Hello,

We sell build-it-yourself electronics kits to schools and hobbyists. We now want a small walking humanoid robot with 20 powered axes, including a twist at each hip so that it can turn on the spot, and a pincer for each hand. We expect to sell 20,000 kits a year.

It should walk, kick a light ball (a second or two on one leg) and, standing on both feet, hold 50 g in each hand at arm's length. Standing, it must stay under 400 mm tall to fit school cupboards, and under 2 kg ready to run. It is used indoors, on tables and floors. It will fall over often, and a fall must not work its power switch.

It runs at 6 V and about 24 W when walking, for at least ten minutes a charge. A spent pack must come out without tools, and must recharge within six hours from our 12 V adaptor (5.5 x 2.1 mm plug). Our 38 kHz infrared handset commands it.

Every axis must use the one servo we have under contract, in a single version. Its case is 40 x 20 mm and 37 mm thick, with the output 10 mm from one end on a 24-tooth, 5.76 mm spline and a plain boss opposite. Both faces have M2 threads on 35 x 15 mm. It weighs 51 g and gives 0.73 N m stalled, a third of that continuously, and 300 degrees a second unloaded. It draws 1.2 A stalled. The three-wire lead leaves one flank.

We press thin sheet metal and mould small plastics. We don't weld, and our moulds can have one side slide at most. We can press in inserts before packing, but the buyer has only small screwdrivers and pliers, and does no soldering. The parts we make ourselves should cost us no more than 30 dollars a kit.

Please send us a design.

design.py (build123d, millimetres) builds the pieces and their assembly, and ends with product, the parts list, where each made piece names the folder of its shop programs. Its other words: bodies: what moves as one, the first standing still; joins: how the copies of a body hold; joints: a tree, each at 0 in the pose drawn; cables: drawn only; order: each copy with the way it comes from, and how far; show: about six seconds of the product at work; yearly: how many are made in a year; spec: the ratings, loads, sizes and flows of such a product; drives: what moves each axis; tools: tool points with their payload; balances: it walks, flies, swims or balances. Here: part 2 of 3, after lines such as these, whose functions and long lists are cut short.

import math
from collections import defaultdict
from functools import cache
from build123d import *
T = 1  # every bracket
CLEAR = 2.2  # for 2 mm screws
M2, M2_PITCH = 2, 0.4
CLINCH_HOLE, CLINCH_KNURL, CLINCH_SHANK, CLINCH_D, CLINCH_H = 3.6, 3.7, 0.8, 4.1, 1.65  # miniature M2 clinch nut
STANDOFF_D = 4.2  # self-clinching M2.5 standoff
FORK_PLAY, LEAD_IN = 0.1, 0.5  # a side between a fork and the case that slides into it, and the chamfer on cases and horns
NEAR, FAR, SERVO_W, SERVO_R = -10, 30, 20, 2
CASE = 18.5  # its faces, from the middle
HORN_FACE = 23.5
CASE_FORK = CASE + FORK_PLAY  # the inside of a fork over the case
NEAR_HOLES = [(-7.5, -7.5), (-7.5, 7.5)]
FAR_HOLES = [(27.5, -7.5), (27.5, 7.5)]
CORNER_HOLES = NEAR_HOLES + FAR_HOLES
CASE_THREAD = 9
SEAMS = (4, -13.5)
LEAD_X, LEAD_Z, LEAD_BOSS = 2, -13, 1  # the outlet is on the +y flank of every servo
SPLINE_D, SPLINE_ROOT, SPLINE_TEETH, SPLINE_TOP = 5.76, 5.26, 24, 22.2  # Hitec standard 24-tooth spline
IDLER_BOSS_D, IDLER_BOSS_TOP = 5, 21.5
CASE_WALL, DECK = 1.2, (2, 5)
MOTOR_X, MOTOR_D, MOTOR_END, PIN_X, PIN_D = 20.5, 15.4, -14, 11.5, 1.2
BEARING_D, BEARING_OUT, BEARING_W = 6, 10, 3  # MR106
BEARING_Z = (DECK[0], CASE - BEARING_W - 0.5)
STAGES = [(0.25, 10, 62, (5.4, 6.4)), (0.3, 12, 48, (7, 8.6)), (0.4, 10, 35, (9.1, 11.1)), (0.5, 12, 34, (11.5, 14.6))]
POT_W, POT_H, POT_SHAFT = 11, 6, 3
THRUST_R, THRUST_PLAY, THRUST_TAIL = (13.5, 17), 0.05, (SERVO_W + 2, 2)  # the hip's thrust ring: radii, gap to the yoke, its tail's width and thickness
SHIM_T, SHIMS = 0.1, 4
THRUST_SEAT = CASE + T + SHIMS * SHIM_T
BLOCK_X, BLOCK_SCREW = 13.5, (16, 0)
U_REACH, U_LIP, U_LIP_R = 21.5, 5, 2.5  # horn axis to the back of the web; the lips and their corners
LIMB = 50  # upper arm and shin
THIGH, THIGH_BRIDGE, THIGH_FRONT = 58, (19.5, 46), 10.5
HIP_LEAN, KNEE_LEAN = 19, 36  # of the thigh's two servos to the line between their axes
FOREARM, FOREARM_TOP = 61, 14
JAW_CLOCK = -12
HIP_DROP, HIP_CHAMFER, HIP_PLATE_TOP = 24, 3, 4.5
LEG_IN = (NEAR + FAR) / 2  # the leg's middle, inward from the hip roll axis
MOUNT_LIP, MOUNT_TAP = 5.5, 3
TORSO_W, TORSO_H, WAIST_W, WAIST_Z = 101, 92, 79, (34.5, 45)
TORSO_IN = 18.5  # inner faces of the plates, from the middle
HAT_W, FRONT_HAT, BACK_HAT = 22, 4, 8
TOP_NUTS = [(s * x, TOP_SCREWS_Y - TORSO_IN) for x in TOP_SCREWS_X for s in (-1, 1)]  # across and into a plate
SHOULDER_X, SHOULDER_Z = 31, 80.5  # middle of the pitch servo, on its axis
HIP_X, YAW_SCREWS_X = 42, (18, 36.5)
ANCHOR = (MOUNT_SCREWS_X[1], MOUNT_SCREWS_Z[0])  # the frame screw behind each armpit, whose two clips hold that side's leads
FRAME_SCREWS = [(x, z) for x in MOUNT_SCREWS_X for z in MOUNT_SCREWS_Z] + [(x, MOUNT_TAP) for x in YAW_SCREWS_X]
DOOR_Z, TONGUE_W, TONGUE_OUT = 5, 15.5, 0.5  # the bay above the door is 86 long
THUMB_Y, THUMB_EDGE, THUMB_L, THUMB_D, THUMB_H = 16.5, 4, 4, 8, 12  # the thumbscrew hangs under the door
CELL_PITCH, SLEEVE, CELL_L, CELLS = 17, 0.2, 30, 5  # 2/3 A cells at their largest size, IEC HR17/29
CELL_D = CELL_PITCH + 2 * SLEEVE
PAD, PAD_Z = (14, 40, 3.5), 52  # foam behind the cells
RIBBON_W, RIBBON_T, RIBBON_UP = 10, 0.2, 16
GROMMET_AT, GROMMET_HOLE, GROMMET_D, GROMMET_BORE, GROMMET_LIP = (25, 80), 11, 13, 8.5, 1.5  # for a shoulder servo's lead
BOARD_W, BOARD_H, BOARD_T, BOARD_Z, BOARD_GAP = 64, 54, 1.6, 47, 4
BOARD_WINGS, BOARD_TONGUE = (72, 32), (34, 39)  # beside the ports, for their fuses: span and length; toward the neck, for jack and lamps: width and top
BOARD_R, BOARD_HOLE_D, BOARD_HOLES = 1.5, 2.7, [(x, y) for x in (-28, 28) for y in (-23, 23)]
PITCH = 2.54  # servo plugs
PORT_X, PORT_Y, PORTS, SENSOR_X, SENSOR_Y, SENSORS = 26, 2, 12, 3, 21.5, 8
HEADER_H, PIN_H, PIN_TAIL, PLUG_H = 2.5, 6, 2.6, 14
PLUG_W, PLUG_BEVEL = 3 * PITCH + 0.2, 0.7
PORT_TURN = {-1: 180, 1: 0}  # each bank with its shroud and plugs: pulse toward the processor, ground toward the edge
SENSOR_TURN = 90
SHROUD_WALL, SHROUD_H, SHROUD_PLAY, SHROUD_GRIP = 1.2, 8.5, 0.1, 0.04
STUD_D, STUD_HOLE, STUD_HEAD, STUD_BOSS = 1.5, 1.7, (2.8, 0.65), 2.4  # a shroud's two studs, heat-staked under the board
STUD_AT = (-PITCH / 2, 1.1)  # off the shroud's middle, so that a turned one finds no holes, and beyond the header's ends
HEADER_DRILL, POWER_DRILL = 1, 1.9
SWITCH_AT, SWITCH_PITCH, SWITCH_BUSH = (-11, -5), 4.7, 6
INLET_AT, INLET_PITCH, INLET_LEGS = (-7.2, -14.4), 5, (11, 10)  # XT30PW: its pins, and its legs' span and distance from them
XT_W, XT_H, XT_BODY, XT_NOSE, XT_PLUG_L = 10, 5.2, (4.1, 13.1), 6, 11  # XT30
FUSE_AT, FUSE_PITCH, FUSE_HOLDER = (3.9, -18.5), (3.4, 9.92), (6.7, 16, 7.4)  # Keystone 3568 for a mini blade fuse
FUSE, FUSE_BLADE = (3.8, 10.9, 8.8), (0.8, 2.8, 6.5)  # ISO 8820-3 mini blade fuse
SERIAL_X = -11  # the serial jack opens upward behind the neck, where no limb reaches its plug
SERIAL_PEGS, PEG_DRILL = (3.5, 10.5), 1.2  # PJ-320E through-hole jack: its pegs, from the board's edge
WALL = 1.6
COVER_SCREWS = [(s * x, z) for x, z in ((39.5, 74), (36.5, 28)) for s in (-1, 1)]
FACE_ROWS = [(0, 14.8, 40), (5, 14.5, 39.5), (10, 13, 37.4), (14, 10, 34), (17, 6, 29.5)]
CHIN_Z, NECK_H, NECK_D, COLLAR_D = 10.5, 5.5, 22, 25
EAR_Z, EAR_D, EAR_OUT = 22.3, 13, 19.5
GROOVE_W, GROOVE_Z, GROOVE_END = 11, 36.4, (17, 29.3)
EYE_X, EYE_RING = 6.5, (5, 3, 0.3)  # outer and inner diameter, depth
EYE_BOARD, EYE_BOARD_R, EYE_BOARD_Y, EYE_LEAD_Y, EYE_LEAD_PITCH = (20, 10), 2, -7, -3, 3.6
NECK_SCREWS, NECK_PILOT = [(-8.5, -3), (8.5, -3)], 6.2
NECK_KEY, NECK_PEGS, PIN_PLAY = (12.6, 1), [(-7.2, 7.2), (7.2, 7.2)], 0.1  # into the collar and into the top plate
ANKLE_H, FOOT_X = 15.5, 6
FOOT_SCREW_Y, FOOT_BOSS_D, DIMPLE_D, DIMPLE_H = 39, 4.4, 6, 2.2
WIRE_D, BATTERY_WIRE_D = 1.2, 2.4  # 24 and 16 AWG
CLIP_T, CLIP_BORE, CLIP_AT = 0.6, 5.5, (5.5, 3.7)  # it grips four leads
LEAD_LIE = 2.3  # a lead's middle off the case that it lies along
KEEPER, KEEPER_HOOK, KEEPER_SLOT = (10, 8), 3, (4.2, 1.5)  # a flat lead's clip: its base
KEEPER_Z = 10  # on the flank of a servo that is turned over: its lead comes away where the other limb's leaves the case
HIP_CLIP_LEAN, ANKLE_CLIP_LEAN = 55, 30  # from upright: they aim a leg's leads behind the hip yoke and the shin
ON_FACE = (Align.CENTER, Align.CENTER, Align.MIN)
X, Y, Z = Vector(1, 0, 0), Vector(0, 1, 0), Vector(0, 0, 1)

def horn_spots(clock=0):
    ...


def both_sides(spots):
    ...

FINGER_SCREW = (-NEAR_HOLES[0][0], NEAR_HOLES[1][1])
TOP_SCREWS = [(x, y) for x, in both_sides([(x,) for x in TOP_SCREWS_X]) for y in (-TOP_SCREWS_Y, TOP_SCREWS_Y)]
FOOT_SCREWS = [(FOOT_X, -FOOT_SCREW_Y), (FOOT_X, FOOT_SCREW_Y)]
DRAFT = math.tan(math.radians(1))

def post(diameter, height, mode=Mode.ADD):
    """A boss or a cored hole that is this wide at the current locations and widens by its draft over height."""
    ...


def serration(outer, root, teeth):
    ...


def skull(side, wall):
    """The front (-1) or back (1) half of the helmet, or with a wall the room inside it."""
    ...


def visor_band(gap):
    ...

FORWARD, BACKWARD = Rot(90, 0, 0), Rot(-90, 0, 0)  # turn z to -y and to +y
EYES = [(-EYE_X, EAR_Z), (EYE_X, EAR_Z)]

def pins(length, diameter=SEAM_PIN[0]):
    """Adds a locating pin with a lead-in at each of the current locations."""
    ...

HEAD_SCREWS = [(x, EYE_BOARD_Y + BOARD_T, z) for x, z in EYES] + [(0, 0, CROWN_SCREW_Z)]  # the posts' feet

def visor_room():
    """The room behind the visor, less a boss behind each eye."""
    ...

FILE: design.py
@cache
def visor_face():
    """The front of the skull with a shallow ring round each eye."""
    outer, inner, depth = EYE_RING
    face = skull(-1, 0)
    with BuildPart() as rings:
        with BuildSketch(Plane.XZ.offset(-EYE_BOARD_Y)):
            with Locations(EYES):
                Circle(outer / 2)
                Circle(inner / 2, mode=Mode.SUBTRACT)
        extrude(amount=FACE_ROWS[-1][0])
        add(Pos(0, depth, 0) * face, mode=Mode.SUBTRACT)
    with BuildPart() as form:
        add(face)
        add(rings.part, mode=Mode.SUBTRACT)
    return form.part


@cache
def make_visor():
    with BuildPart() as visor:
        add(visor_face())
        add(visor_band(0), mode=Mode.INTERSECT)
        add(visor_room(), mode=Mode.SUBTRACT)
    return visor.part


@cache
def make_neck():
    with BuildPart() as neck:
        Cone(NECK_D / 2, NECK_D / 2 - DRAFT * NECK_H, NECK_H, align=ON_FACE)
        with BuildSketch():  # hollow below, round the two screws
            Circle(NECK_D / 2 - WALL)
            with Locations([(x + math.copysign(1, x), y - 0.5) for x, y in NECK_SCREWS]):
                Circle(3.3, mode=Mode.SUBTRACT)
        extrude(amount=NECK_H - WALL, taper=1, mode=Mode.SUBTRACT)
        with BuildSketch(Plane.XY.offset(NECK_H)):  # the key that enters the helmet's collar, between its bosses
            Circle(COLLAR_D / 2 - WALL - PIN_PLAY)
            Rectangle(NECK_KEY[0], COLLAR_D, mode=Mode.INTERSECT)
        extrude(amount=NECK_KEY[1], taper=10)
        with Locations([Pos(p) * Rot(180, 0, 0) for p in NECK_PEGS]):
            pins(T)
        with Locations(NECK_SCREWS):
            Hole(CLEAR / 2)
    return neck.part


@cache
def shroud_room(ports):
    """The well for a row of plugs. At each port a rib on both walls fills the plug's bevels, so that it enters one way round only."""
    def outline(more):
        x, end, rib = PLUG_W / 2 + SHROUD_PLAY + more, ports * PITCH / 2 + SHROUD_PLAY + more, PLUG_BEVEL
        side = [(x - rib, -end), (x, rib - end)]
        for y in [(k - ports / 2) * PITCH for k in range(1, ports)]:
            side += [(x, y + more), (x - rib + 0.1, y + more), (x - rib + 0.1, y + 0.2), (x, y + rib + 0.1)]
        side += [(x, end)]
        return side + [(-u, v) for u, v in side[::-1]]

    with BuildPart() as room:
        for z in (HEADER_H, SHROUD_H):
            with BuildSketch(Plane.XY.offset(z)):
                Polygon(outline((z - HEADER_H) * DRAFT * 0.6), align=None)
        loft(ruled=True)
        with BuildSketch(Plane.XY.offset(SHROUD_H - LEAD_IN)):
            Rectangle(PLUG_W + 4 * SHROUD_PLAY, ports * PITCH + 4 * SHROUD_PLAY)
        extrude(amount=LEAD_IN, taper=-25)
    return room.part


def stud_spots(ports):
    return [(STUD_AT[0], s * (ports * PITCH / 2 + STUD_AT[1])) for s in (-1, 1)]


def shroud(ports, staked=True):
    """A sleeve that is pressed over a pin header's strip and keys its plugs. As moulded, its studs are straight."""
    wall, (head_d, head_h) = SHROUD_PLAY + SHROUD_WALL, STUD_HEAD
    with BuildPart() as sleeve:
        with BuildSketch(Plane.XY.offset(SHROUD_H)):
            RectangleRounded(PLUG_W + 2 * wall, ports * PITCH + 2 * wall, 1)
        extrude(amount=-SHROUD_H, taper=0.6)
        with Locations(stud_spots(ports)):
            post(STUD_BOSS, SHROUD_H)
        add(shroud_room(ports), mode=Mode.SUBTRACT)
        Box(3 * PITCH - 2 * SHROUD_GRIP, ports * PITCH, HEADER_H, align=ON_FACE, mode=Mode.SUBTRACT)
        chamfer(sleeve.faces().sort_by(Axis.Z)[0].inner_wires()[0].edges(), 0.3)
        with Locations([Pos(p) * Rot(180, 0, 0) for p in stud_spots(ports)]):
            if staked:
                Cylinder(STUD_D / 2, BOARD_T, align=ON_FACE)
                with Locations((0, 0, BOARD_T)):
                    Cylinder(head_d / 2, head_h, align=ON_FACE)
            else:
                pins(BOARD_T + head_h * (head_d / STUD_D) ** 2 + 0.1, STUD_D)
    return sleeve.part


@cache
def make_servo_shroud():
    return shroud(PORTS)


@cache
def make_sensor_shroud():
    return shroud(SENSORS)


# ================================================================ boards

def port_spot(side, k):
    """The middle pin of a servo port, on the board."""
    return (side * PORT_X, PORT_Y + ((PORTS - 1) / 2 - k) * PITCH)


def sensor_spot(k):
    return ((k - (SENSORS - 1) / 2) * PITCH + SENSOR_X, SENSOR_Y)


def plug_pins(middle, turn):
    """A port's pins in the order of its plug's contacts: signal, supply, ground."""
    return [(middle[0] + i * PITCH * round(math.cos(math.radians(turn))), middle[1] + i * PITCH * round(math.sin(math.radians(turn)))) for i in (-1, 0, 1)]


SERVO_PINS = {s: [pin for k in range(PORTS) for pin in plug_pins(port_spot(s, k), turn)] for s, turn in PORT_TURN.items()}
SENSOR_PINS = [pin for k in range(SENSORS) for pin in plug_pins(sensor_spot(k), SENSOR_TURN)]
INLET_PINS = [(INLET_AT[0] + k * INLET_PITCH / 2, INLET_AT[1]) for k in (1, -1)]  # plus, minus
INLET_FEET = [(INLET_AT[0] + k * INLET_LEGS[0] / 2, INLET_AT[1] - INLET_LEGS[1]) for k in (1, -1)]
FUSE_PINS = [(FUSE_AT[0] + i * FUSE_PITCH[0] / 2, FUSE_AT[1] + k * FUSE_PITCH[1] / 2) for k in (-1, 1) for i in (-1, 1)]
SWITCH_PINS = [(SWITCH_AT[0], SWITCH_AT[1] + k * SWITCH_PITCH) for k in (1, 0, -1)]
SERVO_BANKS = {s: Pos(s * PORT_X, PORT_Y) * Rot(0, 0, turn) for s, turn in PORT_TURN.items()}
SENSOR_BANK = Pos(SENSOR_X, SENSOR_Y) * Rot(0, 0, SENSOR_TURN)
STUD_HOLES = [tuple((bank * Pos(p)).position)[:2] for bank, ports in ((SERVO_BANKS[-1], PORTS), (SERVO_BANKS[1], PORTS), (SENSOR_BANK, SENSORS)) for p in stud_spots(ports)]


@cache
def make_controller():
    with BuildPart() as board:
        with BuildSketch() as plan:
            Rectangle(BOARD_W, BOARD_H)
            Rectangle(*BOARD_TONGUE, align=(Align.CENTER, Align.MIN))
            with Locations((0, PORT_Y)):
                Rectangle(*BOARD_WINGS)
            fillet(plan.vertices(), BOARD_R)
            with Locations(STUD_HOLES):
                Circle(STUD_HOLE / 2, mode=Mode.SUBTRACT)
            with Locations(BOARD_HOLES):
                Circle(BOARD_HOLE_D / 2, mode=Mode.SUBTRACT)
            with Locations(*SERVO_PINS[-1], *SERVO_PINS[1], *SENSOR_PINS, *INLET_FEET):
                Circle(HEADER_DRILL / 2, mode=Mode.SUBTRACT)
            with Locations(INLET_PINS + FUSE_PINS + SWITCH_PINS):
                Circle(POWER_DRILL / 2, mode=Mode.SUBTRACT)
            with Locations([(SERIAL_X, BOARD_TONGUE[1] - back) for back in SERIAL_PEGS]):
                Circle(PEG_DRILL / 2, mode=Mode.SUBTRACT)
        extrude(amount=BOARD_T)
    return board.part


@cache
def make_eye_board():
    with BuildPart() as board:
        with BuildSketch():
            RectangleRounded(*EYE_BOARD, EYE_BOARD_R)
            with GridLocations(2 * EYE_X, 0, 2, 1):
                Circle(CLEAR / 2, mode=Mode.SUBTRACT)
        extrude(amount=BOARD_T)
    return board.part


# ================================================================ bought parts

def pitch_radius(stage, wheel):
    """A hair under the pitch circle: the servo's teeth are not drawn."""
    return STAGES[stage][0] * STAGES[stage][1 + wheel] / 2 - 0.05


def disc(radius, low, high, x=0, mode=Mode.ADD):
    with Locations((x, 0, low)):
        Cylinder(radius, high - low, align=ON_FACE, mode=mode)


@cache
def make_servo_case():
    """Top, body and bottom as one."""
    with BuildSketch() as plan:
        with Locations((LEG_IN, 0)):
            RectangleRounded(FAR - NEAR, SERVO_W, SERVO_R)
    with BuildSketch() as room:
        offset(plan.sketch, -CASE_WALL)
        with Locations(CORNER_HOLES):
            Rectangle(2.9, 2.9, mode=Mode.SUBTRACT)
    with BuildSketch() as seam:
        add(plan.sketch)
        with Locations((LEG_IN, 0)):
            RectangleRounded(FAR - NEAR - 0.5, SERVO_W - 0.5, SERVO_R - 0.25, mode=Mode.SUBTRACT)
    with BuildPart() as case:
        extrude(plan.sketch, CASE, both=True)
        chamfer(case.edges().filter_by(lambda e: abs(e.center().Z) > CASE - 0.01), LEAD_IN)
        for z in SEAMS:
            extrude(Plane.XY.offset(z) * seam.sketch, 0.15, both=True, mode=Mode.SUBTRACT)
        with Locations((LEAD_X, SERVO_W / 2, LEAD_Z)):
            Box(8, 2 * LEAD_BOSS, 5)
            Box(4.4, 2 * LEAD_BOSS + 2, 3.2, mode=Mode.SUBTRACT)
        disc(IDLER_BOSS_D / 2, -IDLER_BOSS_TOP, -CASE)
        for low, high in ((-CASE + 1.5, DECK[0]), (DECK[1], CASE - 1.5)):  # rooms for motor and gears
            extrude(Plane.XY.offset(low) * room.sketch, high - low, mode=Mode.SUBTRACT)
        disc(BEARING_OUT / 2 + 1, BEARING_Z[1], CASE)
        disc(IDLER_BOSS_D / 2, -CASE, -CASE + 4)
        for z in BEARING_Z:
            disc(BEARING_OUT / 2, z, z + BEARING_W, mode=Mode.SUBTRACT)
        disc(BEARING_D / 2 + 1, CASE - 1, CASE, mode=Mode.SUBTRACT)
        disc(2.5, *DECK, MOTOR_X, Mode.SUBTRACT)
        disc(2.0 / 2, -IDLER_BOSS_TOP, -CASE + 3.5, mode=Mode.SUBTRACT)
        with Locations([Pos(x, y, s * CASE) * Rot(90 - 90 * s, 0, 0) for x, y in CORNER_HOLES for s in (-1, 1)]):
            Hole(M2 / 2, CASE_THREAD)
    return case.part


@cache
def make_servo_output():
    with BuildPart() as output:
        disc(BEARING_D / 2 - 0.02, DECK[0] + 0.2, CASE)
        disc(pitch_radius(3, 1), *STAGES[3][3])
        with BuildSketch(Plane.XY.offset(CASE)):
            Polygon(serration(SPLINE_D, SPLINE_ROOT, SPLINE_TEETH), align=None)
        extrude(amount=SPLINE_TOP - CASE)
        disc(2.0 / 2, SPLINE_TOP - 7.5, SPLINE_TOP, mode=Mode.SUBTRACT)
        disc(POT_SHAFT / 2 + 0.05, DECK[0], DECK[1] + 3.2, mode=Mode.SUBTRACT)
    return output.part


@cache
def make_servo_motor():
    with BuildPart() as motor:
        disc(MOTOR_D / 2, MOTOR_END, DECK[0], MOTOR_X)
        disc(2.5, DECK[0], DECK[0] + 2, MOTOR_X)
        disc(pitch_radius(0, 0), DECK[0] + 2, STAGES[0][3][1] + 0.2, MOTOR_X)
    return motor.part


@cache
def make_servo_gears():
    """Three compound gears on their two pins."""
    with BuildPart() as gears:
        for stage, x in enumerate((PIN_X, MOTOR_X, PIN_X)):
            disc(pitch_radius(stage, 1) + 0.1 * (stage == 1), *STAGES[stage][3], x)
            disc(pitch_radius(stage + 1, 0) + 0.1 * (stage == 0), STAGES[stage][3][1], STAGES[stage + 1][3][1] + 0.2, x)
        disc(PIN_D / 2, DECK[1], CASE - 1.5, PIN_X)
        disc(PIN_D / 2, STAGES[1][3][0], CASE - 1.5, MOTOR_X)
    return gears.part


@cache
def make_servo_bearing():
    with BuildPart() as bearing:
        disc(BEARING_OUT / 2, 0, BEARING_W)
        Hole(BEARING_D / 2)
    return bearing.part


@cache
def make_servo_pot():
    with BuildPart() as pot:
        with Locations((0, 0, DECK[0] - POT_H)):
            Box(POT_W, POT_W, POT_H, align=ON_FACE)
        disc(POT_SHAFT / 2, DECK[0], DECK[1] + 3)
    return pot.part


@cache
def make_servo_board():
    """The driver under the motor, with its control chip and bridge."""
    with BuildPart() as board:
        with Locations((LEG_IN + 1, 0, MOTOR_END - 0.4)):
            Box(29, 14, 0.8)
        with Locations((8.5, -3.2, MOTOR_END), (8.5, 3.2, MOTOR_END)):
            Box(5, 4, 1.5, align=ON_FACE)
        disc(IDLER_BOSS_D / 2 + 0.5, MOTOR_END - 1, MOTOR_END, mode=Mode.SUBTRACT)
    return board.part


@cache
def make_screw(d, length, head_d, head_h, tip=0.0, flange=0.0):
    """A cross-recessed pan head screw; tip: the length of a tapping screw's point; flange: a washer head's diameter."""
    point = [(d / 10, -length), (d / 2, tip - length)] if tip else [(d * 0.38, -length), (d / 2, d * 0.12 - length)]
    seat = [(flange / 2, 0), (flange / 2, 0.5), (head_d / 2, 0.5)] if flange else [(head_d / 2, 0)]
    with BuildPart() as screw:
        with BuildSketch(Plane.XZ):
            with BuildLine():
                Polyline((head_d * 0.31, head_h), (0, head_h), (0, -length), *point, (d / 2, 0), *seat, (head_d / 2, head_h * 0.45))
                RadiusArc((head_d / 2, head_h * 0.45), (head_d * 0.31, head_h), -head_h * 0.75)
            make_face()
        revolve()
        with BuildSketch(Plane.XY.offset(head_h)):
            for turn in (0, 90):
                Rectangle(head_d * 0.5, head_d * 0.13, rotation=turn)
        extrude(amount=-head_h * 0.55, mode=Mode.SUBTRACT)
    return screw.part


@cache
def make_thumbscrew():
    with BuildPart() as screw:
        disc(M2 / 2, -THUMB_L, 0)
        disc(2.5, 0, THUMB_H / 2)
        with BuildSketch(Plane.XY.offset(THUMB_H / 2)):
            Polygon(serration(THUMB_D, THUMB_D - 0.5, 18), align=None)
        extrude(amount=THUMB_H / 2)
    return screw.part


@cache
def make_nut():
    with BuildPart() as nut:
        with BuildSketch():
            RegularPolygon(2, 6, major_radius=False)
            Circle(M2 / 2, mode=Mode.SUBTRACT)
        extrude(amount=1.6)
    return nut.part


@cache
def make_standoff():
    with BuildPart() as standoff:
        disc(STANDOFF_D / 2, 0, BOARD_GAP + T)
        Hole(2.5 / 2)
    return standoff.part


@cache
def make_clinch_nut():
    """Its body stands on z = 0. The sheet below flows into the knurl and undercut of its shank, which is drawn plain."""
    with BuildPart() as nut:
        disc(CLINCH_D / 2, 0, CLINCH_H)
        disc(CLINCH_KNURL / 2, -CLINCH_SHANK, 0)
        Hole(M2 / 2)
    return nut.part


@cache
def make_grommet():
    """Round a sheet from z = 0 to T; a servo plug passes its bore."""
    with BuildPart() as grommet:
        disc(GROMMET_HOLE / 2, 0, T)
        disc(GROMMET_D / 2, -GROMMET_LIP, 0)
        disc(GROMMET_D / 2, T, T + GROMMET_LIP)
        Hole(GROMMET_BORE / 2)
    return grommet.part


@cache
def make_pad():
    """At its free thickness: the battery squeezes it by 0.5."""
    with BuildPart() as pad:
        Box(*PAD, align=ON_FACE)
    return pad.part


@cache
def make_battery():
    """Five cells in a row, in a shrunk sleeve; z runs along the cells."""
    with BuildPart() as pack:
        with BuildSketch():
            with GridLocations(0, CELL_PITCH, 1, CELLS):
                Circle(CELL_D / 2)
        extrude(amount=CELL_L)
        with BuildSketch(Plane.XY.offset(1.2)):
            SlotCenterToCenter((CELLS - 1) * CELL_PITCH, CELL_D - 1, rotation=90)
        extrude(amount=CELL_L - 2.4)
    return pack.part

@cache
def make_ribbon():
    """Stuck to the lowest cell's back and laid under it; with the door off it hangs down, and draws the pack out."""
    with BuildPart() as ribbon:
        Box(RIBBON_W, CELL_L - 1, RIBBON_T, align=(Align.CENTER, Align.MAX, Align.MIN))
        Box(RIBBON_W, RIBBON_T, RIBBON_UP, align=(Align.CENTER, Align.MIN, Align.MIN))
    return ribbon.part


@cache
def make_header(ports):
    """Rows of three pins at 2.54, standing on the board."""
    with BuildPart() as header:
        Box(3 * PITCH, ports * PITCH, HEADER_H, align=ON_FACE)
        with BuildSketch(Plane.XY.offset(-PIN_TAIL)):
            with GridLocations(PITCH, PITCH, 3, ports):
                Rectangle(0.64, 0.64)
        extrude(amount=PIN_TAIL + HEADER_H + PIN_H)
    return header.part


@cache
def make_plug():
    """A three-way servo plug: signal at -x, supply, ground at +x. Its bevels meet the shroud's ribs."""
    with BuildPart() as plug:
        Box(PLUG_W, PITCH - 0.1, PLUG_H, align=ON_FACE)
        chamfer(plug.edges().filter_by(Axis.Z).group_by(Axis.Y)[0], PLUG_BEVEL)
        with GridLocations(PITCH, 0, 3, 1):
            Box(0.64, 0.64, PIN_H + 1, align=ON_FACE, mode=Mode.SUBTRACT)
    return plug.part


def xt30_section(wall):
    """The XT30's outline, less a wall; it is keyed by the bevels at its minus pole."""
    with BuildSketch() as section:
        Rectangle(XT_W - 2 * wall, XT_H - 2 * wall)
        chamfer(section.vertices().group_by(Axis.X)[0], 1.2)
    return section.sketch


@cache
def make_inlet():
    """XT30PW-M side-entry inlet, with its mouth to -y."""
    back, mouth = [Plane.XZ.offset(y).shift_origin((0, -y, XT_H / 2)) for y in XT_BODY]
    with BuildPart() as inlet:
        extrude(back * xt30_section(0), XT_BODY[1] - XT_BODY[0])
        extrude(mouth * xt30_section(0.6), -XT_NOSE, mode=Mode.SUBTRACT)
        with GridLocations(INLET_PITCH, 0, 2, 1):
            with Locations(Pos(0, 1, XT_H / 2) * FORWARD):
                Cylinder(1, XT_BODY[1] - 0.5, align=ON_FACE)
            disc(0.8, -PIN_TAIL, XT_H / 2)
        with Locations((0, -INLET_LEGS[1], 0)):
            with GridLocations(INLET_LEGS[0], 0, 2, 1):
                Box(1.2, 2, XT_H / 2 + 1, align=ON_FACE)
                Box(0.4, 0.7, 2 * PIN_TAIL)
    return inlet.part


@cache
def make_battery_plug():
    """XT30U-F, with sleeves over its solder cups; its nose lies below z = 0."""
    with BuildPart() as plug:
        extrude(xt30_section(0), XT_NOSE)
        extrude(xt30_section(0.65), -XT_NOSE + 0.1)
        with GridLocations(INLET_PITCH, 0, 2, 1):
            disc(1.8, XT_NOSE, XT_PLUG_L)
            disc(1, -XT_NOSE, 0, mode=Mode.SUBTRACT)
    return plug.part


def fuse_blades(mode):
    with Locations((0, 0, FUSE_HOLDER[2] - FUSE_BLADE[2])):
        with GridLocations(0, FUSE[1] - FUSE_BLADE[1], 1, 2):
            Box(*FUSE_BLADE, align=ON_FACE, mode=mode)


@cache
def make_fuse_holder():
    with BuildPart() as holder:
        Box(*FUSE_HOLDER, align=ON_FACE)
        fuse_blades(Mode.SUBTRACT)
        with GridLocations(*FUSE_PITCH, 2, 2):
            Box(0.4, 1.5, PIN_TAIL, align=(Align.CENTER, Align.CENTER, Align.MAX))
    return holder.part


@cache
def make_fuse():
    with BuildPart() as fuse:
        with Locations((0, 0, FUSE_HOLDER[2])):
            Box(*FUSE, align=ON_FACE)
        fuse_blades(Mode.ADD)
    return fuse.part


@cache
def make_switch():
    """A miniature toggle switch with a short lever on the board, thrown to on."""
    with BuildPart() as switch:
        Box(8, 13, 10, align=ON_FACE)
        with GridLocations(0, SWITCH_PITCH, 1, 3):
            Box(1.3, 0.8, 2 * PIN_TAIL)
        disc(SWITCH_BUSH / 2, 10, 19)
        with Locations(Pos(0, 0, 18) * Rot(-11, 0, 0)):
            Cone(1.2, 1.5, 6.5, align=ON_FACE)
    return switch.part


@cache
def make_receiver():
    with BuildPart() as receiver:
        Box(6.2, 7, 4.5, align=ON_FACE)
        chamfer(receiver.edges().group_by(Axis.Z)[-1], 0.5)
        with Locations((0, -1, 4.2)):
            Sphere(2.1)
    return receiver.part


@cache
def make_clip():
    """A P-clip under a screw at the origin; the leads run along x."""
    with BuildPart() as clip:
        with BuildSketch(Plane.YZ):
            with Locations(CLIP_AT):
                Circle(CLIP_BORE / 2 + CLIP_T)
                Circle(CLIP_BORE / 2, mode=Mode.SUBTRACT)
            Polygon((-2.2, 0), (CLIP_AT[0], 0), (CLIP_AT[0], CLIP_AT[1] - CLIP_BORE / 2 - 0.1), (3, CLIP_T), (-2.2, CLIP_T), align=None)
        extrude(amount=2.5, both=True)
        with Locations((0, 0, CLIP_T)):
            Hole(CLEAR / 2, CLIP_T)
    return clip.part


@cache
def make_keeper():
    """A self-adhesive clip; a flat lead is pushed in under its hook from -x, and runs along y."""
    wide, high = KEEPER_SLOT
    with BuildPart() as keeper:
        Box(*KEEPER, CLIP_T, align=ON_FACE)
        with Locations((CLIP_T / 2, 0, CLIP_T)):
            Box(wide + CLIP_T, KEEPER_HOOK, high + CLIP_T, align=ON_FACE)
        with Locations((0, 0, CLIP_T)):
            Box(wide, KEEPER_HOOK, high, align=ON_FACE, mode=Mode.SUBTRACT)
    return keeper.part



SIDES = {-1: "right", 1: "left"}  # the robot's own, by the sign of x
LEAN = 14  # of the torso over level soles
# Degrees from hanging straight: toes out, limb outward, limb forward, knee bent and jaw open count positive
POSE = {
    -1: {"hip yaw": 5.5, "hip roll": 4, "hip pitch": 23, "knee": -11, "shoulder pitch": -3, "shoulder roll": 20, "elbow": -9, "gripper": 0},
    1: {"hip yaw": 0.5, "hip roll": -1.5, "hip pitch": 20, "knee": -16, "shoulder pitch": -2, "shoulder roll": 7, "elbow": 0, "gripper": 0},
}


def axes(s):
    """Each axis of one side: the links that it joins, its place on the first, its direction and its range from hanging straight."""
    return {
        "hip yaw": ("torso", "yoke", (s * HIP_X, 0, T + CASE - HORN_FACE), s * Z, (-30, 30)),
        "hip roll": ("yoke", "hip", (0, 0, -U_REACH), -s * Y, (-10, 80)),
        "hip pitch": ("hip", "thigh", (-s * LEG_IN, 0, -HIP_DROP), -X, (-50, 70)),
        "knee": ("thigh", "shin", (0, 0, -THIGH), X, (-20, 115)),
        "ankle pitch": ("shin", "ankle", (0, 0, -LIMB), -X, (-60, 60)),
        "ankle roll": ("ankle", "foot", (0, 0, -2 * U_REACH), -s * Y, (-40, 23)),  # at 24 outward the bracket's lip lies on the servo
        "shoulder pitch": ("torso", "shoulder", (s * (SHOULDER_X + HORN_FACE), 0, SHOULDER_Z), -X, (-40, 140)),
        "shoulder roll": ("shoulder", "upper arm", (s * U_REACH, 0, 0), -s * Y, (-10, 160)),
        "elbow": ("upper arm", "forearm", (0, 0, -LIMB), -s * Y, (-85, 85)),
        "gripper": ("forearm", "jaw", (0, 0, -FOREARM), -s * Y, (0, 60)),
    }


def body(s, name):
    return name if name == "torso" else f"{SIDES[s]} {name}"


def spot(frame, point=(0, 0, 0)):
    return (frame * Pos(point)).position


def way(frame, direction):
    return spot(frame, direction) - frame.position


def stance(torso):
    """The frames of all links and the angles of all joints; the ankles are set so that both soles stand flat."""
    frames, angles = {"torso": torso}, {}
    for s in SIDES:
        angle = angles[s] = dict(POSE[s])
        for name, (on, moves, at, axis, _) in axes(s).items():
            parent = frames[body(s, on)]
            if name == "ankle pitch":
                up = way(parent.inverse(), Z)
                angle[name], angle["ankle roll"] = math.degrees(math.atan2(up.Y, up.Z)), -s * math.degrees(math.asin(up.X))
            frames[body(s, moves)] = parent * Pos(at) * Rot(*(axis * angle[name]))
    return frames, angles


def standing():
    """Tilts and raises the torso until both soles lie on the floor."""
    tilt = 0
    for _ in range(4):
        right, left = [stance(Rot(0, tilt, 0) * Rot(LEAN, 0, 0))[0][body(s, "foot")].position for s in SIDES]
        tilt += math.degrees(math.atan2(left.Z - right.Z, left.X - right.X))
    return stance(Pos(0, -(right.Y + left.Y) / 2, ANKLE_H - left.Z) * Rot(0, tilt, 0) * Rot(LEAN, 0, 0))


LINKS, ANGLES = standing()
TORSO = LINKS["torso"]
FLIP = Rot(180, 0, 0)


def frame(parent, at, x, z):
    return parent * Plane(at, x_dir=x, z_dir=z).location


# ================================================================ putting it together

places, bodies, servos, joins, cables = defaultdict(list), {name: [] for name in LINKS}, {}, [], []


def copy(piece, on, place):
    """One more copy of a piece, on a body; returns its name."""
    places[piece].append(place)
    bodies[on].append(name := f"{piece}-{len(places[piece])}")
    return name


def put(names, place, direction=Z, travel=20):
    return {"put": [names] if isinstance(names, str) else names, "from": way(place, direction), "travel": travel}


def fit(piece, on, place, direction=Z, travel=20):
    return put(copy(piece, on, place), place, direction, travel)


def screws(piece, on, face, spots, height=0):
    """Screws whose heads bear that high over a face."""
    return put([copy(piece, on, face * Pos(x, y, height)) for x, y in spots], face, Z, 15)


def group(name, steps):
    return {"group": name, "steps": steps}


class Servo:
    """One axis's servo. Its case belongs to one link and its horns to the other; flank and clock are directions in the robot.

    Its limb's leads and clips lie toward that flank and on the -z face of its place. All servos are of one hand: where the outlet would be
    on the other flank, a reversible servo is turned over, horn for idler, and any other stays so and has its lead laid round."""

    def __init__(self, s, joint, case_on, horns_on, place, flank, clock, spaced=False, reversible=False):
        self.case_on, self.horns_on, self.place = body(s, case_on), body(s, horns_on), place
        self.fork = (HORN_FACE if spaced else CASE_FORK) + T  # the outside of a bracket that straddles the case
        self.far_screw = "Long case screw" if spaced else "Case screw"
        self.flank = 1 if way(place, Y).dot(flank) > 0 else -1
        self.turned = reversible and self.flank < 0
        self.lead, turn = (-1, FLIP) if self.turned else (1, Pos())
        self.horn = Plane(place.position, x_dir=clock, z_dir=way(place, Z)).location
        self.unit, self.driven = place * turn, self.horn * turn
        self.case = copy("Plain servo A", self.case_on, self.unit)
        self.output = copy("Servo output", self.horns_on, self.driven)
        self.inside = [copy(piece, self.case_on, self.unit) for piece in ("Servo motor", "Servo gears", "Servo potentiometer", "Servo driver")]
        self.inside += [copy("Servo bearing", self.case_on, self.unit * Pos(0, 0, z)) for z in BEARING_Z]
        servos[body(s, joint)] = self

    def put(self, direction=X, travel=50):
        return put([self.case, self.output, *self.inside], self.place, direction, travel)

    def corner_screws(self, holes, side, height):
        """Into the corners of the +z (1) or the -z (-1) face, with their heads at that height; those under a horn have low heads."""
        face = self.place * (Pos() if side > 0 else FLIP)
        kinds = {self.far_screw: [h for h in holes if h in FAR_HOLES], "Low head screw": [h for h in holes if h in NEAR_HOLES]}
        return [screws(piece, self.case_on, face, [(x, side * y) for x, y in spots], height) for piece, spots in kinds.items() if spots]

    def case_screws(self, holes, height=None):
        """Into the corners of both faces; through a fork, if no height is given."""
        return [step for side in (1, -1) for step in self.corner_screws(holes, side, height or self.fork)]

    def blocks(self):
        """A spacer block is screwed inside each cheek before the servo slides in between them."""
        return [step for face in (self.place, self.place * FLIP) for step in (
            fit("Spacer block", self.case_on, face, -X), screws("Tapping screw 2x5", self.case_on, face, [BLOCK_SCREW], HORN_FACE + T))]

    def keeper(self):
        """On a servo that is turned over, the clip that holds its lead flat across the flank."""
        if not self.turned:
            return []
        step = fit("Flat lead clip", self.case_on, frame(self.unit, (LEAD_X, SERVO_W / 2, KEEPER_Z), X, Y))
        joins.append([*step["put"], self.case, "glue"])  # by its acrylic adhesive
        return [step]

    def horns(self, idler=True):
        steps = [fit("Driven horn", self.horns_on, self.driven, Z, 10)]
        if idler:
            steps += [fit("Idler horn", self.horns_on, self.driven * FLIP, Z, 10), screws("Idler screw", self.case_on, self.unit * FLIP, [(0, 0)], IDLER_BOSS_TOP)]
        return steps

    def horn_screws(self, idler=True, free=None):
        """Through the bracket into the horns, and the centre screw; free: the -z horn's hole that a clip takes."""
        steps = [screws("Horn screw", self.horns_on, self.horn, horn_spots(), HORN_FACE + T), screws("Centre screw", self.horns_on, self.driven, [(0, 0)], HORN_FACE)]
        if idler:
            steps += [screws("Horn screw", self.horns_on, self.horn * FLIP, [p for k, p in enumerate(horn_spots()) if k != free], HORN_FACE + T)]
        return steps

    def clipped_screws(self, holes, ring):
        """Case screws, with a lead clip under the far one on the -z face and the leads' flank; returns the steps and the clip's place."""
        x, y = clipped = (FAR_HOLES[0][0], self.flank * FAR_HOLES[1][1])
        clip = clip_place(self.place * FLIP * Pos(x, -y, self.fork), ring)
        return [
            *self.corner_screws(holes, 1, self.fork), *self.corner_screws([hole for hole in holes if hole != clipped], -1, self.fork),
            fit("Lead clip", self.case_on, clip), screws(self.far_screw, self.case_on, clip, [(0, 0)], CLIP_T)], clip

    def clipped_horn_screws(self, hole, ring):
        """Horn screws, with a lead clip under the -z horn's hole that lies toward hole; returns the steps and the clip's place."""
        face = self.horn * FLIP
        k = max(range(4), key=lambda k: way(face, horn_spots()[k]).dot(hole))
        clip = clip_place(face * Pos(*horn_spots()[k], HORN_FACE + T), ring)
        return [*self.horn_screws(free=k), fit("Lead clip", self.horns_on, clip), screws("Tapping screw 2x5", self.horns_on, clip, [(0, 0)], CLIP_T)], clip

    def beside(self, along, out, back):
        """A point of the lead: so far from LEAD_X toward the motor end, off the outlet's flank and from LEAD_Z toward -z."""
        return self.case_on, spot(self.place, (LEAD_X + along, self.lead * (SERVO_W / 2 + out), LEAD_Z - back))

    def mouth(self, along=0, back=0):
        """Where the lead leaves the case, slanting so much toward the motor end and -z; its ground wire lies furthest from the motor."""
        return (*self.beside(-along / 2, 0, 2 * LEAD_Z * self.turned - back / 2), way(self.place, (along, self.lead, -back)), way(self.place, X) * WIRE_D)

    def leaving(self, along, back):
        """The lead's start; on a servo that is turned over, it crosses the flank and passes its clip."""
        if not self.turned:
            return [self.mouth(along, back)]
        flat, held = (way(self.place, -Z), way(self.place, X) * WIRE_D), CLIP_T + KEEPER_SLOT[1] / 2
        return [self.mouth(0, 0.7), *[(*self.beside(0, out, LEAD_Z + z), *flat) for out, z in ((LEAD_LIE, LEAD_Z + 5), (held, 0), (held, KEEPER_Z + KEEPER_HOOK / 2))]]

    def along_case(self, reach):
        """The lead lies flat on the case, and passes the plane of the cheeks that far along it, outside their sweep."""
        heading, step = way(self.place, (0.6, 0, -1)), way(self.place, (1, 0, 0.6)).normalized() * WIRE_D
        return [*self.leaving(0.2, 0.9), *[(*self.beside(along, LEAD_LIE, back), heading, step) for along, back in ((1.8, 4.5), (reach, HORN_FACE + T / 2 + LEAD_Z))]]


def clip_place(seat, ring):
    """A lead clip on a screw's seat, with its ring toward that direction."""
    return Plane(seat.position, x_dir=ring.cross(way(seat, Z)), z_dir=way(seat, Z)).location


clips = {}


def leg(s):
    """Builds a leg aside, from the hip's roll servo to the foot."""
    side = SIDES[s]
    yoke, hip, thigh, shin, ankle, foot = [LINKS[body(s, name)] for name in ("yoke", "hip", "thigh", "shin", "ankle", "foot")]
    inward, knee_down, hip_down = -s * X, way(Rot(KNEE_LEAN, 0, 0), -Z), way(Rot(-HIP_LEAN, 0, 0), -Z)
    roll = Servo(s, "hip roll", "hip", "yoke", frame(hip, (0, 0, 0), inward, -Y), way(hip, Z), way(yoke, Z))
    pitch = Servo(s, "hip pitch", "thigh", "hip", frame(thigh, (0, 0, 0), hip_down, inward), way(thigh, -Y), way(hip, Z), spaced=True, reversible=True)
    knee = Servo(s, "knee", "thigh", "shin", frame(thigh, (0, 0, -THIGH), -knee_down, inward), way(thigh, -Y), way(shin, Z), spaced=True, reversible=True)
    lift = Servo(s, "ankle pitch", "shin", "ankle", frame(shin, (0, 0, -LIMB), Z, inward), way(shin, -Y), way(ankle, Z), spaced=True, reversible=True)
    tilt = Servo(s, "ankle roll", "foot", "ankle", frame(foot, (0, 0, 0), s * X, -Y), way(foot, Z), way(ankle, Z), reversible=True)

    plates = [fit("Hip plate", roll.case_on, frame(hip, (-s * LEG_IN, 0, -HIP_DROP), Z, k * X)) for k in (-1, 1)]
    hip_block = group(f"{side} hip", [roll.put(), *plates, *roll.case_screws(CORNER_HOLES), *roll.horns()])

    pitch_screws, clips[s, "upper thigh"] = pitch.clipped_screws(FAR_HOLES, way(pitch.place, pitch.flank * Y))
    knee_screws, clips[s, "thigh"] = knee.clipped_screws(FAR_HOLES, way(thigh, Y))
    thigh_block = group(f"{side} thigh", [
        fit("Thigh", pitch.case_on, frame(thigh, (0, 0, 0), hip_down, -X)), *pitch.blocks(), *knee.blocks(), pitch.put(-X), knee.put(-X),
        *pitch_screws, *knee_screws, *pitch.keeper(), *knee.keeper(), *pitch.horns(), *knee.horns()])

    shin_screws, clips[s, "shin"] = lift.clipped_screws(FAR_HOLES, way(shin, Y))
    shin_block = group(f"{side} shin", [
        fit("Limb bracket", lift.case_on, frame(shin, (0, 0, -LIMB), Z, X)), *lift.blocks(), lift.put(-X), *shin_screws, *lift.keeper(), *lift.horns()])

    middle, cross = ankle * Pos(0, 0, -U_REACH), body(s, "ankle")
    cross_block = group(f"{side} ankle cross", [
        fit("U bracket", cross, frame(ankle, (0, 0, -2 * U_REACH), Z, Y)), fit("U bracket", cross, frame(ankle, (0, 0, 0), -Z, X), -X),
        screws("Frame screw", cross, middle, horn_spots(45), T), screws("Nut", cross, middle * FLIP, horn_spots(45), T)])

    floor = frame(foot, (0, 0, -ANKLE_H), s * X, Z)
    below, above = [[(x, k * tilt.flank * abs(y)) for x, y in holes[:1] + holes[2:3]] for k, holes in ((-1, CORNER_HOLES), (1, FAR_HOLES))]
    over_cross = [way(floor, (0, 0, 16)), way(floor, (-FOOT_X, 0, 0)), way(ankle, (0, 0, 55))]
    foot_block = group(f"{side} foot", [
        fit("Sole", tilt.case_on, floor), tilt.put(tilt.flank * Y, 30), *tilt.case_screws(below), *tilt.case_screws(above, CASE), *tilt.keeper(), *tilt.horns(),
        cross_block, put(f"@{side} ankle cross", ankle, Z, 40), *tilt.horn_screws(),
        {"put": [copy("Foot cover", tilt.case_on, frame(foot, ((s - 1) * FOOT_X, 0, -ANKLE_H), X, Z))], "path": over_cross},
        screws("Tapping screw 2x8", tilt.case_on, floor * FLIP, FOOT_SCREWS, -DIMPLE_H)])

    hip_screws, clips[s, "hip"] = pitch.clipped_horn_screws(way(hip, Y), way(hip * Rot(-HIP_CLIP_LEAN, 0, 0), Y))
    knee_horn_screws, clips[s, "knee"] = knee.clipped_horn_screws(way(shin, -Z), way(shin, Y))
    ankle_screws, clips[s, "ankle"] = lift.clipped_horn_screws(way(ankle, Y), way(ankle * Rot(-ANKLE_CLIP_LEAN, 0, 0), Y))
    return [group(f"{side} leg", [
        hip_block, put(f"@{side} hip", hip), thigh_block, put(f"@{side} thigh", hip, -Z, 40), *hip_screws,
        shin_block, put(f"@{side} shin", shin, -Z, 40), *knee_horn_screws,
        foot_block, put(f"@{side} foot", ankle, -Z, 40), *ankle_screws,
    ]), put(f"@{side} leg", yoke, -Z, 40), *roll.horn_screws()]


def arm(s):
    """Builds an arm aside and hangs it in its shoulder bracket."""
    side = SIDES[s]
    shoulder, upper, fore, jaw = [LINKS[body(s, name)] for name in ("shoulder", "upper arm", "forearm", "jaw")]
    roll = Servo(s, "shoulder roll", "upper arm", "shoulder", frame(upper, (0, 0, 0), -Z, -Y), way(upper, s * X), way(shoulder, Z), spaced=True)
    elbow = Servo(s, "elbow", "forearm", "upper arm", frame(fore, (0, 0, 0), -Z, -Y), way(fore, s * X), way(upper, Z))
    wrist, moving = frame(fore, (0, 0, -FOREARM), -Z, s * Y), frame(jaw, (0, 0, 0), -Z, s * Y)
    grip = Servo(s, "gripper", "forearm", "jaw", frame(fore, (0, 0, -FOREARM), Z, -Y), way(fore, s * X), way(moving * Rot(0, 0, JAW_CLOCK), X))

    finger_screw = (NEAR_HOLES[0][0], -grip.flank * FINGER_SCREW[1])
    grip_screws, clips[s, "forearm"] = grip.clipped_screws([*FAR_HOLES, finger_screw], way(fore, -s * X))
    forearm_block = group(f"{side} forearm", [
        fit("Forearm", grip.case_on, wrist), grip.put(grip.flank * Y, 30), elbow.put(-X), *elbow.case_screws(FAR_HOLES), *grip_screws,
        *elbow.horns(), *grip.horns(), fit("Jaw", grip.horns_on, moving, -Y, 40), *grip.horn_screws()])

    roll_screws, clips[s, "upper arm"] = roll.clipped_screws(FAR_HOLES, way(upper, -s * X))
    return [group(f"{side} arm", [
        fit("Limb bracket", roll.case_on, frame(upper, (0, 0, 0), -Z, -s * Y)), *roll.blocks(), roll.put(-X), *roll_screws, *roll.horns(),
        forearm_block, put(f"@{side} forearm", upper, -Z, 40), *elbow.horn_screws(),
    ]), put(f"@{side} arm", shoulder, s * X, 50), *roll.horn_screws()]


FRONT, BACK = frame(TORSO, (0, -TORSO_IN, 0), X, -Y), frame(TORSO, (0, TORSO_IN, 0), -X, Y)
TOP = TORSO * Pos(0, 0, TORSO_H)
HEAD = TOP * Pos(0, 0, T)
BOARD = BACK * Pos(0, BOARD_Z, T + BOARD_GAP)
COVER = BACK * Pos(0, 0, T)
DOOR = TORSO * Pos(0, 0, DOOR_Z)


def clinch(plate, seats):
    """Presses clinch nuts into an anodised plate, from the side away from their screws."""
    nuts = [copy("Clinch nut", "torso", seat) for seat in seats]
    joins.extend([nut, f"{plate}-1", "press"] for nut in nuts)
    return put(nuts, seats[0], Z, 10)


def top_nuts(plate, place):
    return clinch(plate, [place * Pos(x, TORSO_H - T, z) * FORWARD for x, z in TOP_NUTS])


def torso():
    """The frame round its four servos and the battery, then the shoulder brackets and hip yokes."""
    floor = BACK * Pos(0, 0, -BACK_HAT)
    standoffs = [copy("Standoff", "torso", BACK * Pos(x, BOARD_Z + y)) for x, y in BOARD_HOLES]
    joins.extend([*[[name, "Back plate-1", "press"] for name in standoffs], ["Battery pad-1", "Back plate-1", "glue"], ["Pull ribbon-1", "Battery-1", "glue"]])
    steps, outside = [
        fit("Back plate", "torso", BACK), put(standoffs, BACK, -Z), top_nuts("Back plate", BACK),
        clinch("Back plate", [BACK * Pos(p) * FLIP for p in COVER_SCREWS]), clinch("Back plate", [DOOR * Pos(0, THUMB_Y, 2 * T)]),
        put([copy("Grommet", "torso", BACK * Pos(p)) for p in both_sides([GROMMET_AT])], BACK), fit("Battery pad", "torso", floor * Pos(0, PAD_Z) * FLIP)], []
    for s, side in SIDES.items():
        shoulder, yoke = LINKS[body(s, "shoulder")], LINKS[body(s, "yoke")]
        pitch = Servo(s, "shoulder pitch", "torso", "shoulder", frame(TORSO, (s * SHOULDER_X, 0, SHOULDER_Z), -Z, s * X), way(TORSO, Y), way(shoulder, Y + Z))
        yaw = Servo(s, "hip yaw", "torso", "yoke", frame(TORSO, (s * HIP_X, 0, T + CASE), -s * X, -Z), way(TORSO, Y), way(yoke, X + Y))
        mounts = [fit("Shoulder mount", "torso", pitch.place * turn) for turn in (Pos(), FLIP)]
        on_back = [(-s * x, z) for x, z in FRAME_SCREWS if (x, z) != ANCHOR]
        steps += [
            group(f"{side} shoulder servo", [pitch.put(), *mounts, *pitch.case_screws(CORNER_HOLES, CASE + T), *pitch.horns(False)]),
            put(f"@{side} shoulder servo", TORSO, -Y, 45), screws("Frame screw", "torso", BACK, [p for p in on_back if p[1] != MOUNT_TAP], T),
            group(f"{side} yaw servo", [
                yaw.put(), fit("Yaw mount", "torso", yaw.place), *yaw.corner_screws(NEAR_HOLES, 1, CASE + T),
                *[fit("Thrust shim", "torso", yaw.place * Pos(0, 0, CASE + T + k * SHIM_T)) for k in range(SHIMS)],
                fit("Thrust ring", "torso", yaw.place), *yaw.corner_screws(FAR_HOLES, 1, THRUST_SEAT + THRUST_TAIL[1]), *yaw.horns(False)]),
            put(f"@{side} yaw servo", TORSO, -Y, 45), screws("Frame screw", "torso", BACK, [p for p in on_back if p[1] == MOUNT_TAP], T)]
        outside += [
            fit("U bracket", pitch.horns_on, frame(shoulder, (s * U_REACH, 0, 0), -s * X, Y), -X), *pitch.horn_screws(False),
            fit("Hip yoke", yaw.horns_on, frame(yoke, (0, 0, -U_REACH), Z, -s * Y), -X), *yaw.horn_screws(False)]
    cells = DOOR * Pos(0, -TORSO_IN - FRONT_HAT, T + RIBBON_T + (CELL_D + (CELLS - 1) * CELL_PITCH) / 2) * BACKWARD
    ribbon = DOOR * Pos(0, CELL_L - TORSO_IN - FRONT_HAT, T)
    return [
        *steps, group("front plate", [fit("Front plate", "torso", FRONT), top_nuts("Front plate", FRONT)]),
        put("@front plate", FRONT), screws("Frame screw", "torso", FRONT, both_sides(FRAME_SCREWS), T),
        group("battery", [fit("Battery", "torso", cells), fit("Pull ribbon", "torso", ribbon, -Z)]), put("@battery", TORSO, -Z, 100),
        {"put": [copy("Battery door", "torso", DOOR)], "path": [way(DOOR, (0, 2, 0)), way(DOOR, (0, 0, -20))]},
        screws("Thumbscrew", "torso", DOOR * FLIP, [(0, -THUMB_Y)]), *outside]


def head():
    """The helmet is closed round visor and lamp, screwed to the top plate, and that to the frame."""
    joins.append(["Infrared receiver-1", "Head back-1", "glue"])
    helmet_block = group("helmet", [
        fit("Head front", "torso", HEAD), fit("Visor", "torso", HEAD, -Y), fit("Eye board", "torso", HEAD * Pos(0, EYE_BOARD_Y + BOARD_T, EAR_Z) * FORWARD, -Z),
        fit("Head back", "torso", HEAD, Y),
        put([copy("Tapping screw 2x8", "torso", HEAD * Pos(p) * BACKWARD * Pos(0, 0, WALL)) for p in HEAD_SCREWS], HEAD, Y, 30),
        fit("Infrared receiver", "torso", HEAD * Pos(0, 0, GROOVE_Z))])
    return [group("head", [
        fit("Top plate", "torso", TOP), fit("Neck", "torso", HEAD), helmet_block, put("@helmet", HEAD),
        screws("Tapping screw 2x12", "torso", TOP * FLIP, [(x, -y) for x, y in NECK_SCREWS]),
    ]), put("@head", TOP), screws("Frame screw", "torso", TOP, TOP_SCREWS, T)]


PORT_ORDER = ["shoulder pitch", "shoulder roll", "elbow", "gripper", "ankle roll", None, "ankle pitch", "knee", "hip pitch", "hip roll", None, "hip yaw"]
ANCHORED = {"upper": PORT_ORDER[1:5], "lower": PORT_ORDER[6:10]}  # the four leads in each of a side's two clips, from the top
ON_BOARD = BOARD * Pos(0, 0, BOARD_T)
PLUGS = {body(s, joint): ON_BOARD * Pos(*port_spot(-s, k), HEADER_H) * Rot(0, 0, PORT_TURN[-s]) for s in SIDES for k, joint in enumerate(PORT_ORDER) if joint}
PLUGS |= {name: ON_BOARD * Pos(*sensor_spot(k), HEADER_H) * Rot(0, 0, SENSOR_TURN) for name, k in (("receiver", 0), ("lamp", SENSORS - 1))}
BATTERY_PLUG = ON_BOARD * Pos(*INLET_AT, XT_H / 2) * Pos(0, -XT_BODY[1]) * FORWARD


def anchors(s):
    """Two clips under one screw of the back plate: no pull of an arm or a leg reaches a plug."""
    seat = COVER * Pos(-s * ANCHOR[0], ANCHOR[1])
    clips[s, "lower"], clips[s, "upper"] = seat * Rot(0, 0, 180), seat * Pos(0, 0, CLIP_T)
    return [fit("Lead clip", "torso", clips[s, "lower"]), fit("Lead clip", "torso", clips[s, "upper"]), screws("Case screw", "torso", seat, [(0, 0)], 2 * CLIP_T)]


def electrics():
    """Controller, plugs, the leads' anchors and the back cover."""
    banks, sensor_bank = {s: ON_BOARD * SERVO_BANKS[-s] for s in SIDES}, ON_BOARD * SENSOR_BANK
    headers, sensors = {s: copy("Servo header", "torso", banks[s]) for s in SIDES}, copy("Sensor header", "torso", sensor_bank)
    shrouds = [*[copy("Servo shroud", "torso", banks[s]) for s in SIDES], copy("Sensor shroud", "torso", sensor_bank)]
    soldered = [*headers.values(), sensors, *[copy(piece, "torso", ON_BOARD * Pos(at)) for piece, at in (("Battery inlet", INLET_AT), ("Fuse holder", FUSE_AT), ("Power switch", SWITCH_AT))]]
    joins.extend([name, "Controller-1", "solder"] for name in soldered)
    joins.extend([sleeve, header, "press"] for sleeve, header in zip(shrouds, soldered))
    joins.extend([sleeve, "Controller-1", "stake"] for sleeve in shrouds)
    plugs = []  # plugs and fuse hold by their contact springs
    for name, place in PLUGS.items():
        plugs.append(copy("Plug", "torso", place))
        joins.append([plugs[-1], next((headers[s] for s in SIDES if name.startswith(SIDES[s])), sensors), "press"])
    joins.extend([["Battery plug-1", "Battery inlet-1", "press"], ["Fuse-1", "Fuse holder-1", "press"]])
    return [
        group("controller", [fit("Controller", "torso", BOARD), put(soldered, BOARD), put(shrouds, BOARD), fit("Fuse", "torso", ON_BOARD * Pos(FUSE_AT))]),
        put("@controller", BOARD), screws("Board screw", "torso", ON_BOARD, BOARD_HOLES), *[put(plug, BOARD) for plug in plugs], *anchors(-1), *anchors(1),
        fit("Back cover", "torso", COVER, Z, 45), put([copy("Frame screw", "torso", COVER * Pos(x, y, WALL)) for x, y in COVER_SCREWS], COVER, Z, 40),
        fit("Battery plug", "torso", BATTERY_PLUG, Z, 10)]


order = [*torso(), *head(), *leg(-1), *leg(1), *arm(-1), *arm(1), *electrics()]


# ================================================================ leads

def lead(points, wires=3, d=WIRE_D):
    """A flat lead through (body, point[, heading[, step from wire to wire]]); it heads from the point before to the next and keeps its twist where these are left out.

    The steps at its two ends say which wire meets which pin. If it would arrive turned over, it takes a half twist in its longest free run."""
    path = []
    for k, (on, point, *given) in enumerate(points):
        heading = (given[0] if given else (point - points[k - 1][1]).normalized() + (points[k + 1][1] - point).normalized()).normalized()
        if path:
            before, step = path[-1][2:]
            step = (step - (before + heading) * step.dot(heading) / (1 + before.dot(heading))).normalized() * d
        if len(given) > 1:
            step = given[1] * (math.copysign(1, step.dot(given[1])) if path else 1)
        path.append((on, point, heading, step))
    if step.dot(points[-1][3]) < 0:
        held = [k for k, point in enumerate(points) if len(point) > 3]
        first, last = max(zip(held, held[1:]), key=lambda run: sum((points[k + 1][1] - points[k][1]).length for k in range(*run)))
        for k, (on, point, heading, step) in enumerate(path[first:], first):
            path[k] = (on, point, heading, step.rotate(Axis((0, 0, 0), heading), 180 * min(1, (k - first) / (last - first))))
    for wire in range(wires):
        cables.append({"d": d, "finish": "black rubber", "through": [[on, point + step * (wire - (wires - 1) / 2), heading] for on, point, heading, step in path]})


def on_link(s, name, x, y, z):
    """A point on a link, with x counted outward."""
    return body(s, name), spot(LINKS[body(s, name)], (s * x, y, z))


def on_torso(s, *points):
    return [on_link(s, "torso", *point) for point in points]


def lane(k):
    """Where lead k lies in a stack of four."""
    return WIRE_D * (1.5 - k)


def through_clip(s, name, k, link=None, toward=Z, across=Y):
    """Lead k in a clip on a link; it heads toward one direction of the link, and its lane counts along the other."""
    clip, on = clips[s, name], body(s, link or name)
    heading, side = [way(clip, axis) * math.copysign(1, way(clip, axis).dot(way(LINKS[on], aim))) for axis, aim in ((X, toward), (Y, across))]
    return on, spot(clip, (0, *CLIP_AT)) + side * lane(k), heading, way(clip, Z) * WIRE_D


def plug_top(name, ways=3):
    """A lead's wires in their order: ground, supply, signal; the lamp's two are supply and signal."""
    plug = PLUGS[name]
    return "torso", spot(plug, ((ways - 3) * PITCH / 2, 0, PLUG_H)), way(plug, -Z), way(plug, -X) * PITCH


def over_plug(s, joint):
    """Up beside the lead's plug, over its top and down into it; the plug's +x is outward."""
    plug = PLUGS[body(s, joint)]
    return [("torso", spot(plug, (14.5, 0, PLUG_H - 1.5)), way(plug, Z), way(plug, X) * WIRE_D),
            ("torso", spot(plug, (7.8, 0, PLUG_H + 6.2)), way(plug, -X), way(plug, Z) * WIRE_D), plug_top(body(s, joint))]


def into_anchor(s, joint):
    """In by the gate in the cover's side, through the lead's clip on the back plate, and on to its plug."""
    name = next(name for name, joints in ANCHORED.items() if joint in joints)
    on, middle, inward, step = through_clip(s, name, ANCHORED[name].index(joint), "torso", -s * X, Z)
    return [(on, middle - inward * 2, inward, step), (on, middle + inward, inward, step), *over_plug(s, joint)]


# The legs' slack, on the torso: outward, backward and up; the first lead's path, and the step to the next
LEG_LOOPS = {
    -1: [((73, 43, -14), (-1.2, -2.4, 0)), ((80, 45, 17), (-3.2, -2.4, 0)), ((62, 33, 48), (-0.6, -0.4, -2.8))],
    1: [((69, 43, -16), (-1.4, -2.4, 0)), ((63, 50, 14), (-1.2, -3.4, 0)), ((61, 36, 46), (-0.6, -1.2, -2.8))],
}
# The right hip roll lead leaves on top of its servo and the left one underneath, behind the pitch servo
HIP_ROLL_RUN = {-1: [(-7, 17, 14), (-15.5, 20.5, 12), (-22, 21.5, 6), (-26, 28, 2)], 1: [(-6, 17.5, -14), (-13, 22, -13.5), (-21, 25, -8), (-26, 30, 1)]}
# The right yaw lead leaves toward the front plate and goes back over the top of its servo
YAW_SLANT = {-1: (0.1, 0.6), 1: (-0.4, 0.4)}
YAW_RUN = {-1: [(38.5, -14.5, 39), (36.5, -7, 44), (36.5, 4, 43.5), (40.5, 12, 40.5), (46, 17, 36)], 1: [(44.5, 16, 34.2)]}

def leg_leads(s):
    """Each lead leaves its servo, joins the bundle on the outer side and climbs behind the yoke; a bow at each joint is its slack."""
    bundle = HORN_FACE + T + CLIP_AT[1]
    for k, joint in enumerate(["ankle roll", "ankle pitch", "knee", "hip pitch"]):
        servo = servos[body(s, joint)]
        climb = [
            through_clip(s, "ankle", k + 1.5), *[(*on_link(s, "shin", bundle + 0.6, y, z), way(LINKS[body(s, "shin")], aim)) for y, z, aim in ((26, -32, Z), (16, -25.5, (0, -1, -0.4)))],
            through_clip(s, "shin", k + 1), through_clip(s, "knee", k + 1, "shin"), on_link(s, "shin", bundle + 0.6, 5.5 + 1.6 * lane(k), 5.5 + 2.2 * lane(k)), through_clip(s, "thigh", k + 0.5),
            on_link(s, "thigh", bundle + 0.6, 14.5 + 2 * lane(k), -30.5 - 2.6 * lane(k)), through_clip(s, "hip", k), on_link(s, "hip", 21, 31 + 1.2 * lane(k), -13 - 1.2 * lane(k))]
        start = {
            "ankle roll": [*servo.leaving(0.3, 0.6), *[on_link(s, "foot", *p) for p in ((4.5, 18, 12) if servo.turned else (6.5, 17, 13.5), (13, 21.2, 9.5), (19, 21.5, 7.5), (25, 22, 11.5))], on_link(s, "ankle", bundle - 0.5, 13, -19)],
            "ankle pitch": [*servo.along_case(8), on_link(s, "shin", bundle + 0.6, -7, -33)],
            "knee": servo.along_case(8),
            "hip pitch": [*servo.along_case(15.7), through_clip(s, "upper thigh", 1.5, "thigh", -Z), on_link(s, "thigh", bundle + 4.4, -17, -30.5), on_link(s, "thigh", bundle + 3, -3, -28)],
        }[joint]
        loop = on_torso(s, *[Vector(first) + Vector(step) * k for first, step in LEG_LOOPS[s]])
        lead([*start, *climb[(0, 3, 6, 7)[k]:], *loop, *into_anchor(s, joint)])
    # The hip's own leads: one hangs in a loop between the legs, the other leaves the torso by the waist
    roll, yaw = servos[body(s, "hip roll")], servos[body(s, "hip yaw")]
    hang = {-1: [(11, 37, -16), (7, 45, -9), (14, 49, 1)], 1: [(16, 37, -16), (15, 47, -11), (20, 50, 1)]}[s]
    lead([roll.mouth(0.3, 0.6), *[on_link(s, "hip", *p) for p in HIP_ROLL_RUN[s]], *on_torso(s, *hang, (36, 43, 9), (52, 37, 18), (57, 30, 32)), *into_anchor(s, "hip roll")])
    lead([yaw.mouth(*YAW_SLANT[s]), *on_torso(s, *YAW_RUN[s], (49, 22.5, 35.2), (45.5, 30, 35.2)), *over_plug(s, "hip yaw")])


# The arms' slack, on the torso: outward, backward and up
ARM_LOOPS = {
    (-1, "gripper"): [(82, 60, 53), (79, 68, 34), (68, 62, 40), (61, 44, 53), (57, 30, 54.5)],
    (-1, "elbow"): [(86, 64, 63), (78, 73, 50), (66, 64, 52), (60, 44, 58), (56.5, 30, 57.5)],
    (-1, "shoulder roll"): [(88, 50, 78), (82, 64, 72), (70, 62, 64), (59, 44, 63), (56.5, 30.5, 60.5)],
    (1, "gripper"): [(77, 62, 58), (74, 72, 41), (66, 63, 42), (61, 44, 53), (57, 30, 54.5)],
    (1, "elbow"): [(70, 37, 90), (60, 30, 110), (40, 29, 115), (23, 32, 112), (24, 42, 100), (46, 50, 88), (61, 42, 70), (57.5, 30, 59)],
    (1, "shoulder roll"): [(75, 42, 96), (70, 37, 114), (61, 34, 129), (50, 36, 120), (49, 40, 100), (56, 38, 82), (57, 29, 65)],
}
# The right shoulder pitch lead leaves toward the front plate: down behind the mount's flange, under the servo and up to its grommet; points and headings
UNDER_SHOULDER = [((15.5, -14, 70), -Z), ((15, -12.5, 53), -Z), ((16, -6, 46.5), Y), ((20, 6, 46.5), Y), ((22, 12, 53), Z), ((GROMMET_AT[0], 12, 74), Z), ((GROMMET_AT[0], TORSO_IN - 1, GROMMET_AT[1]), Y)]
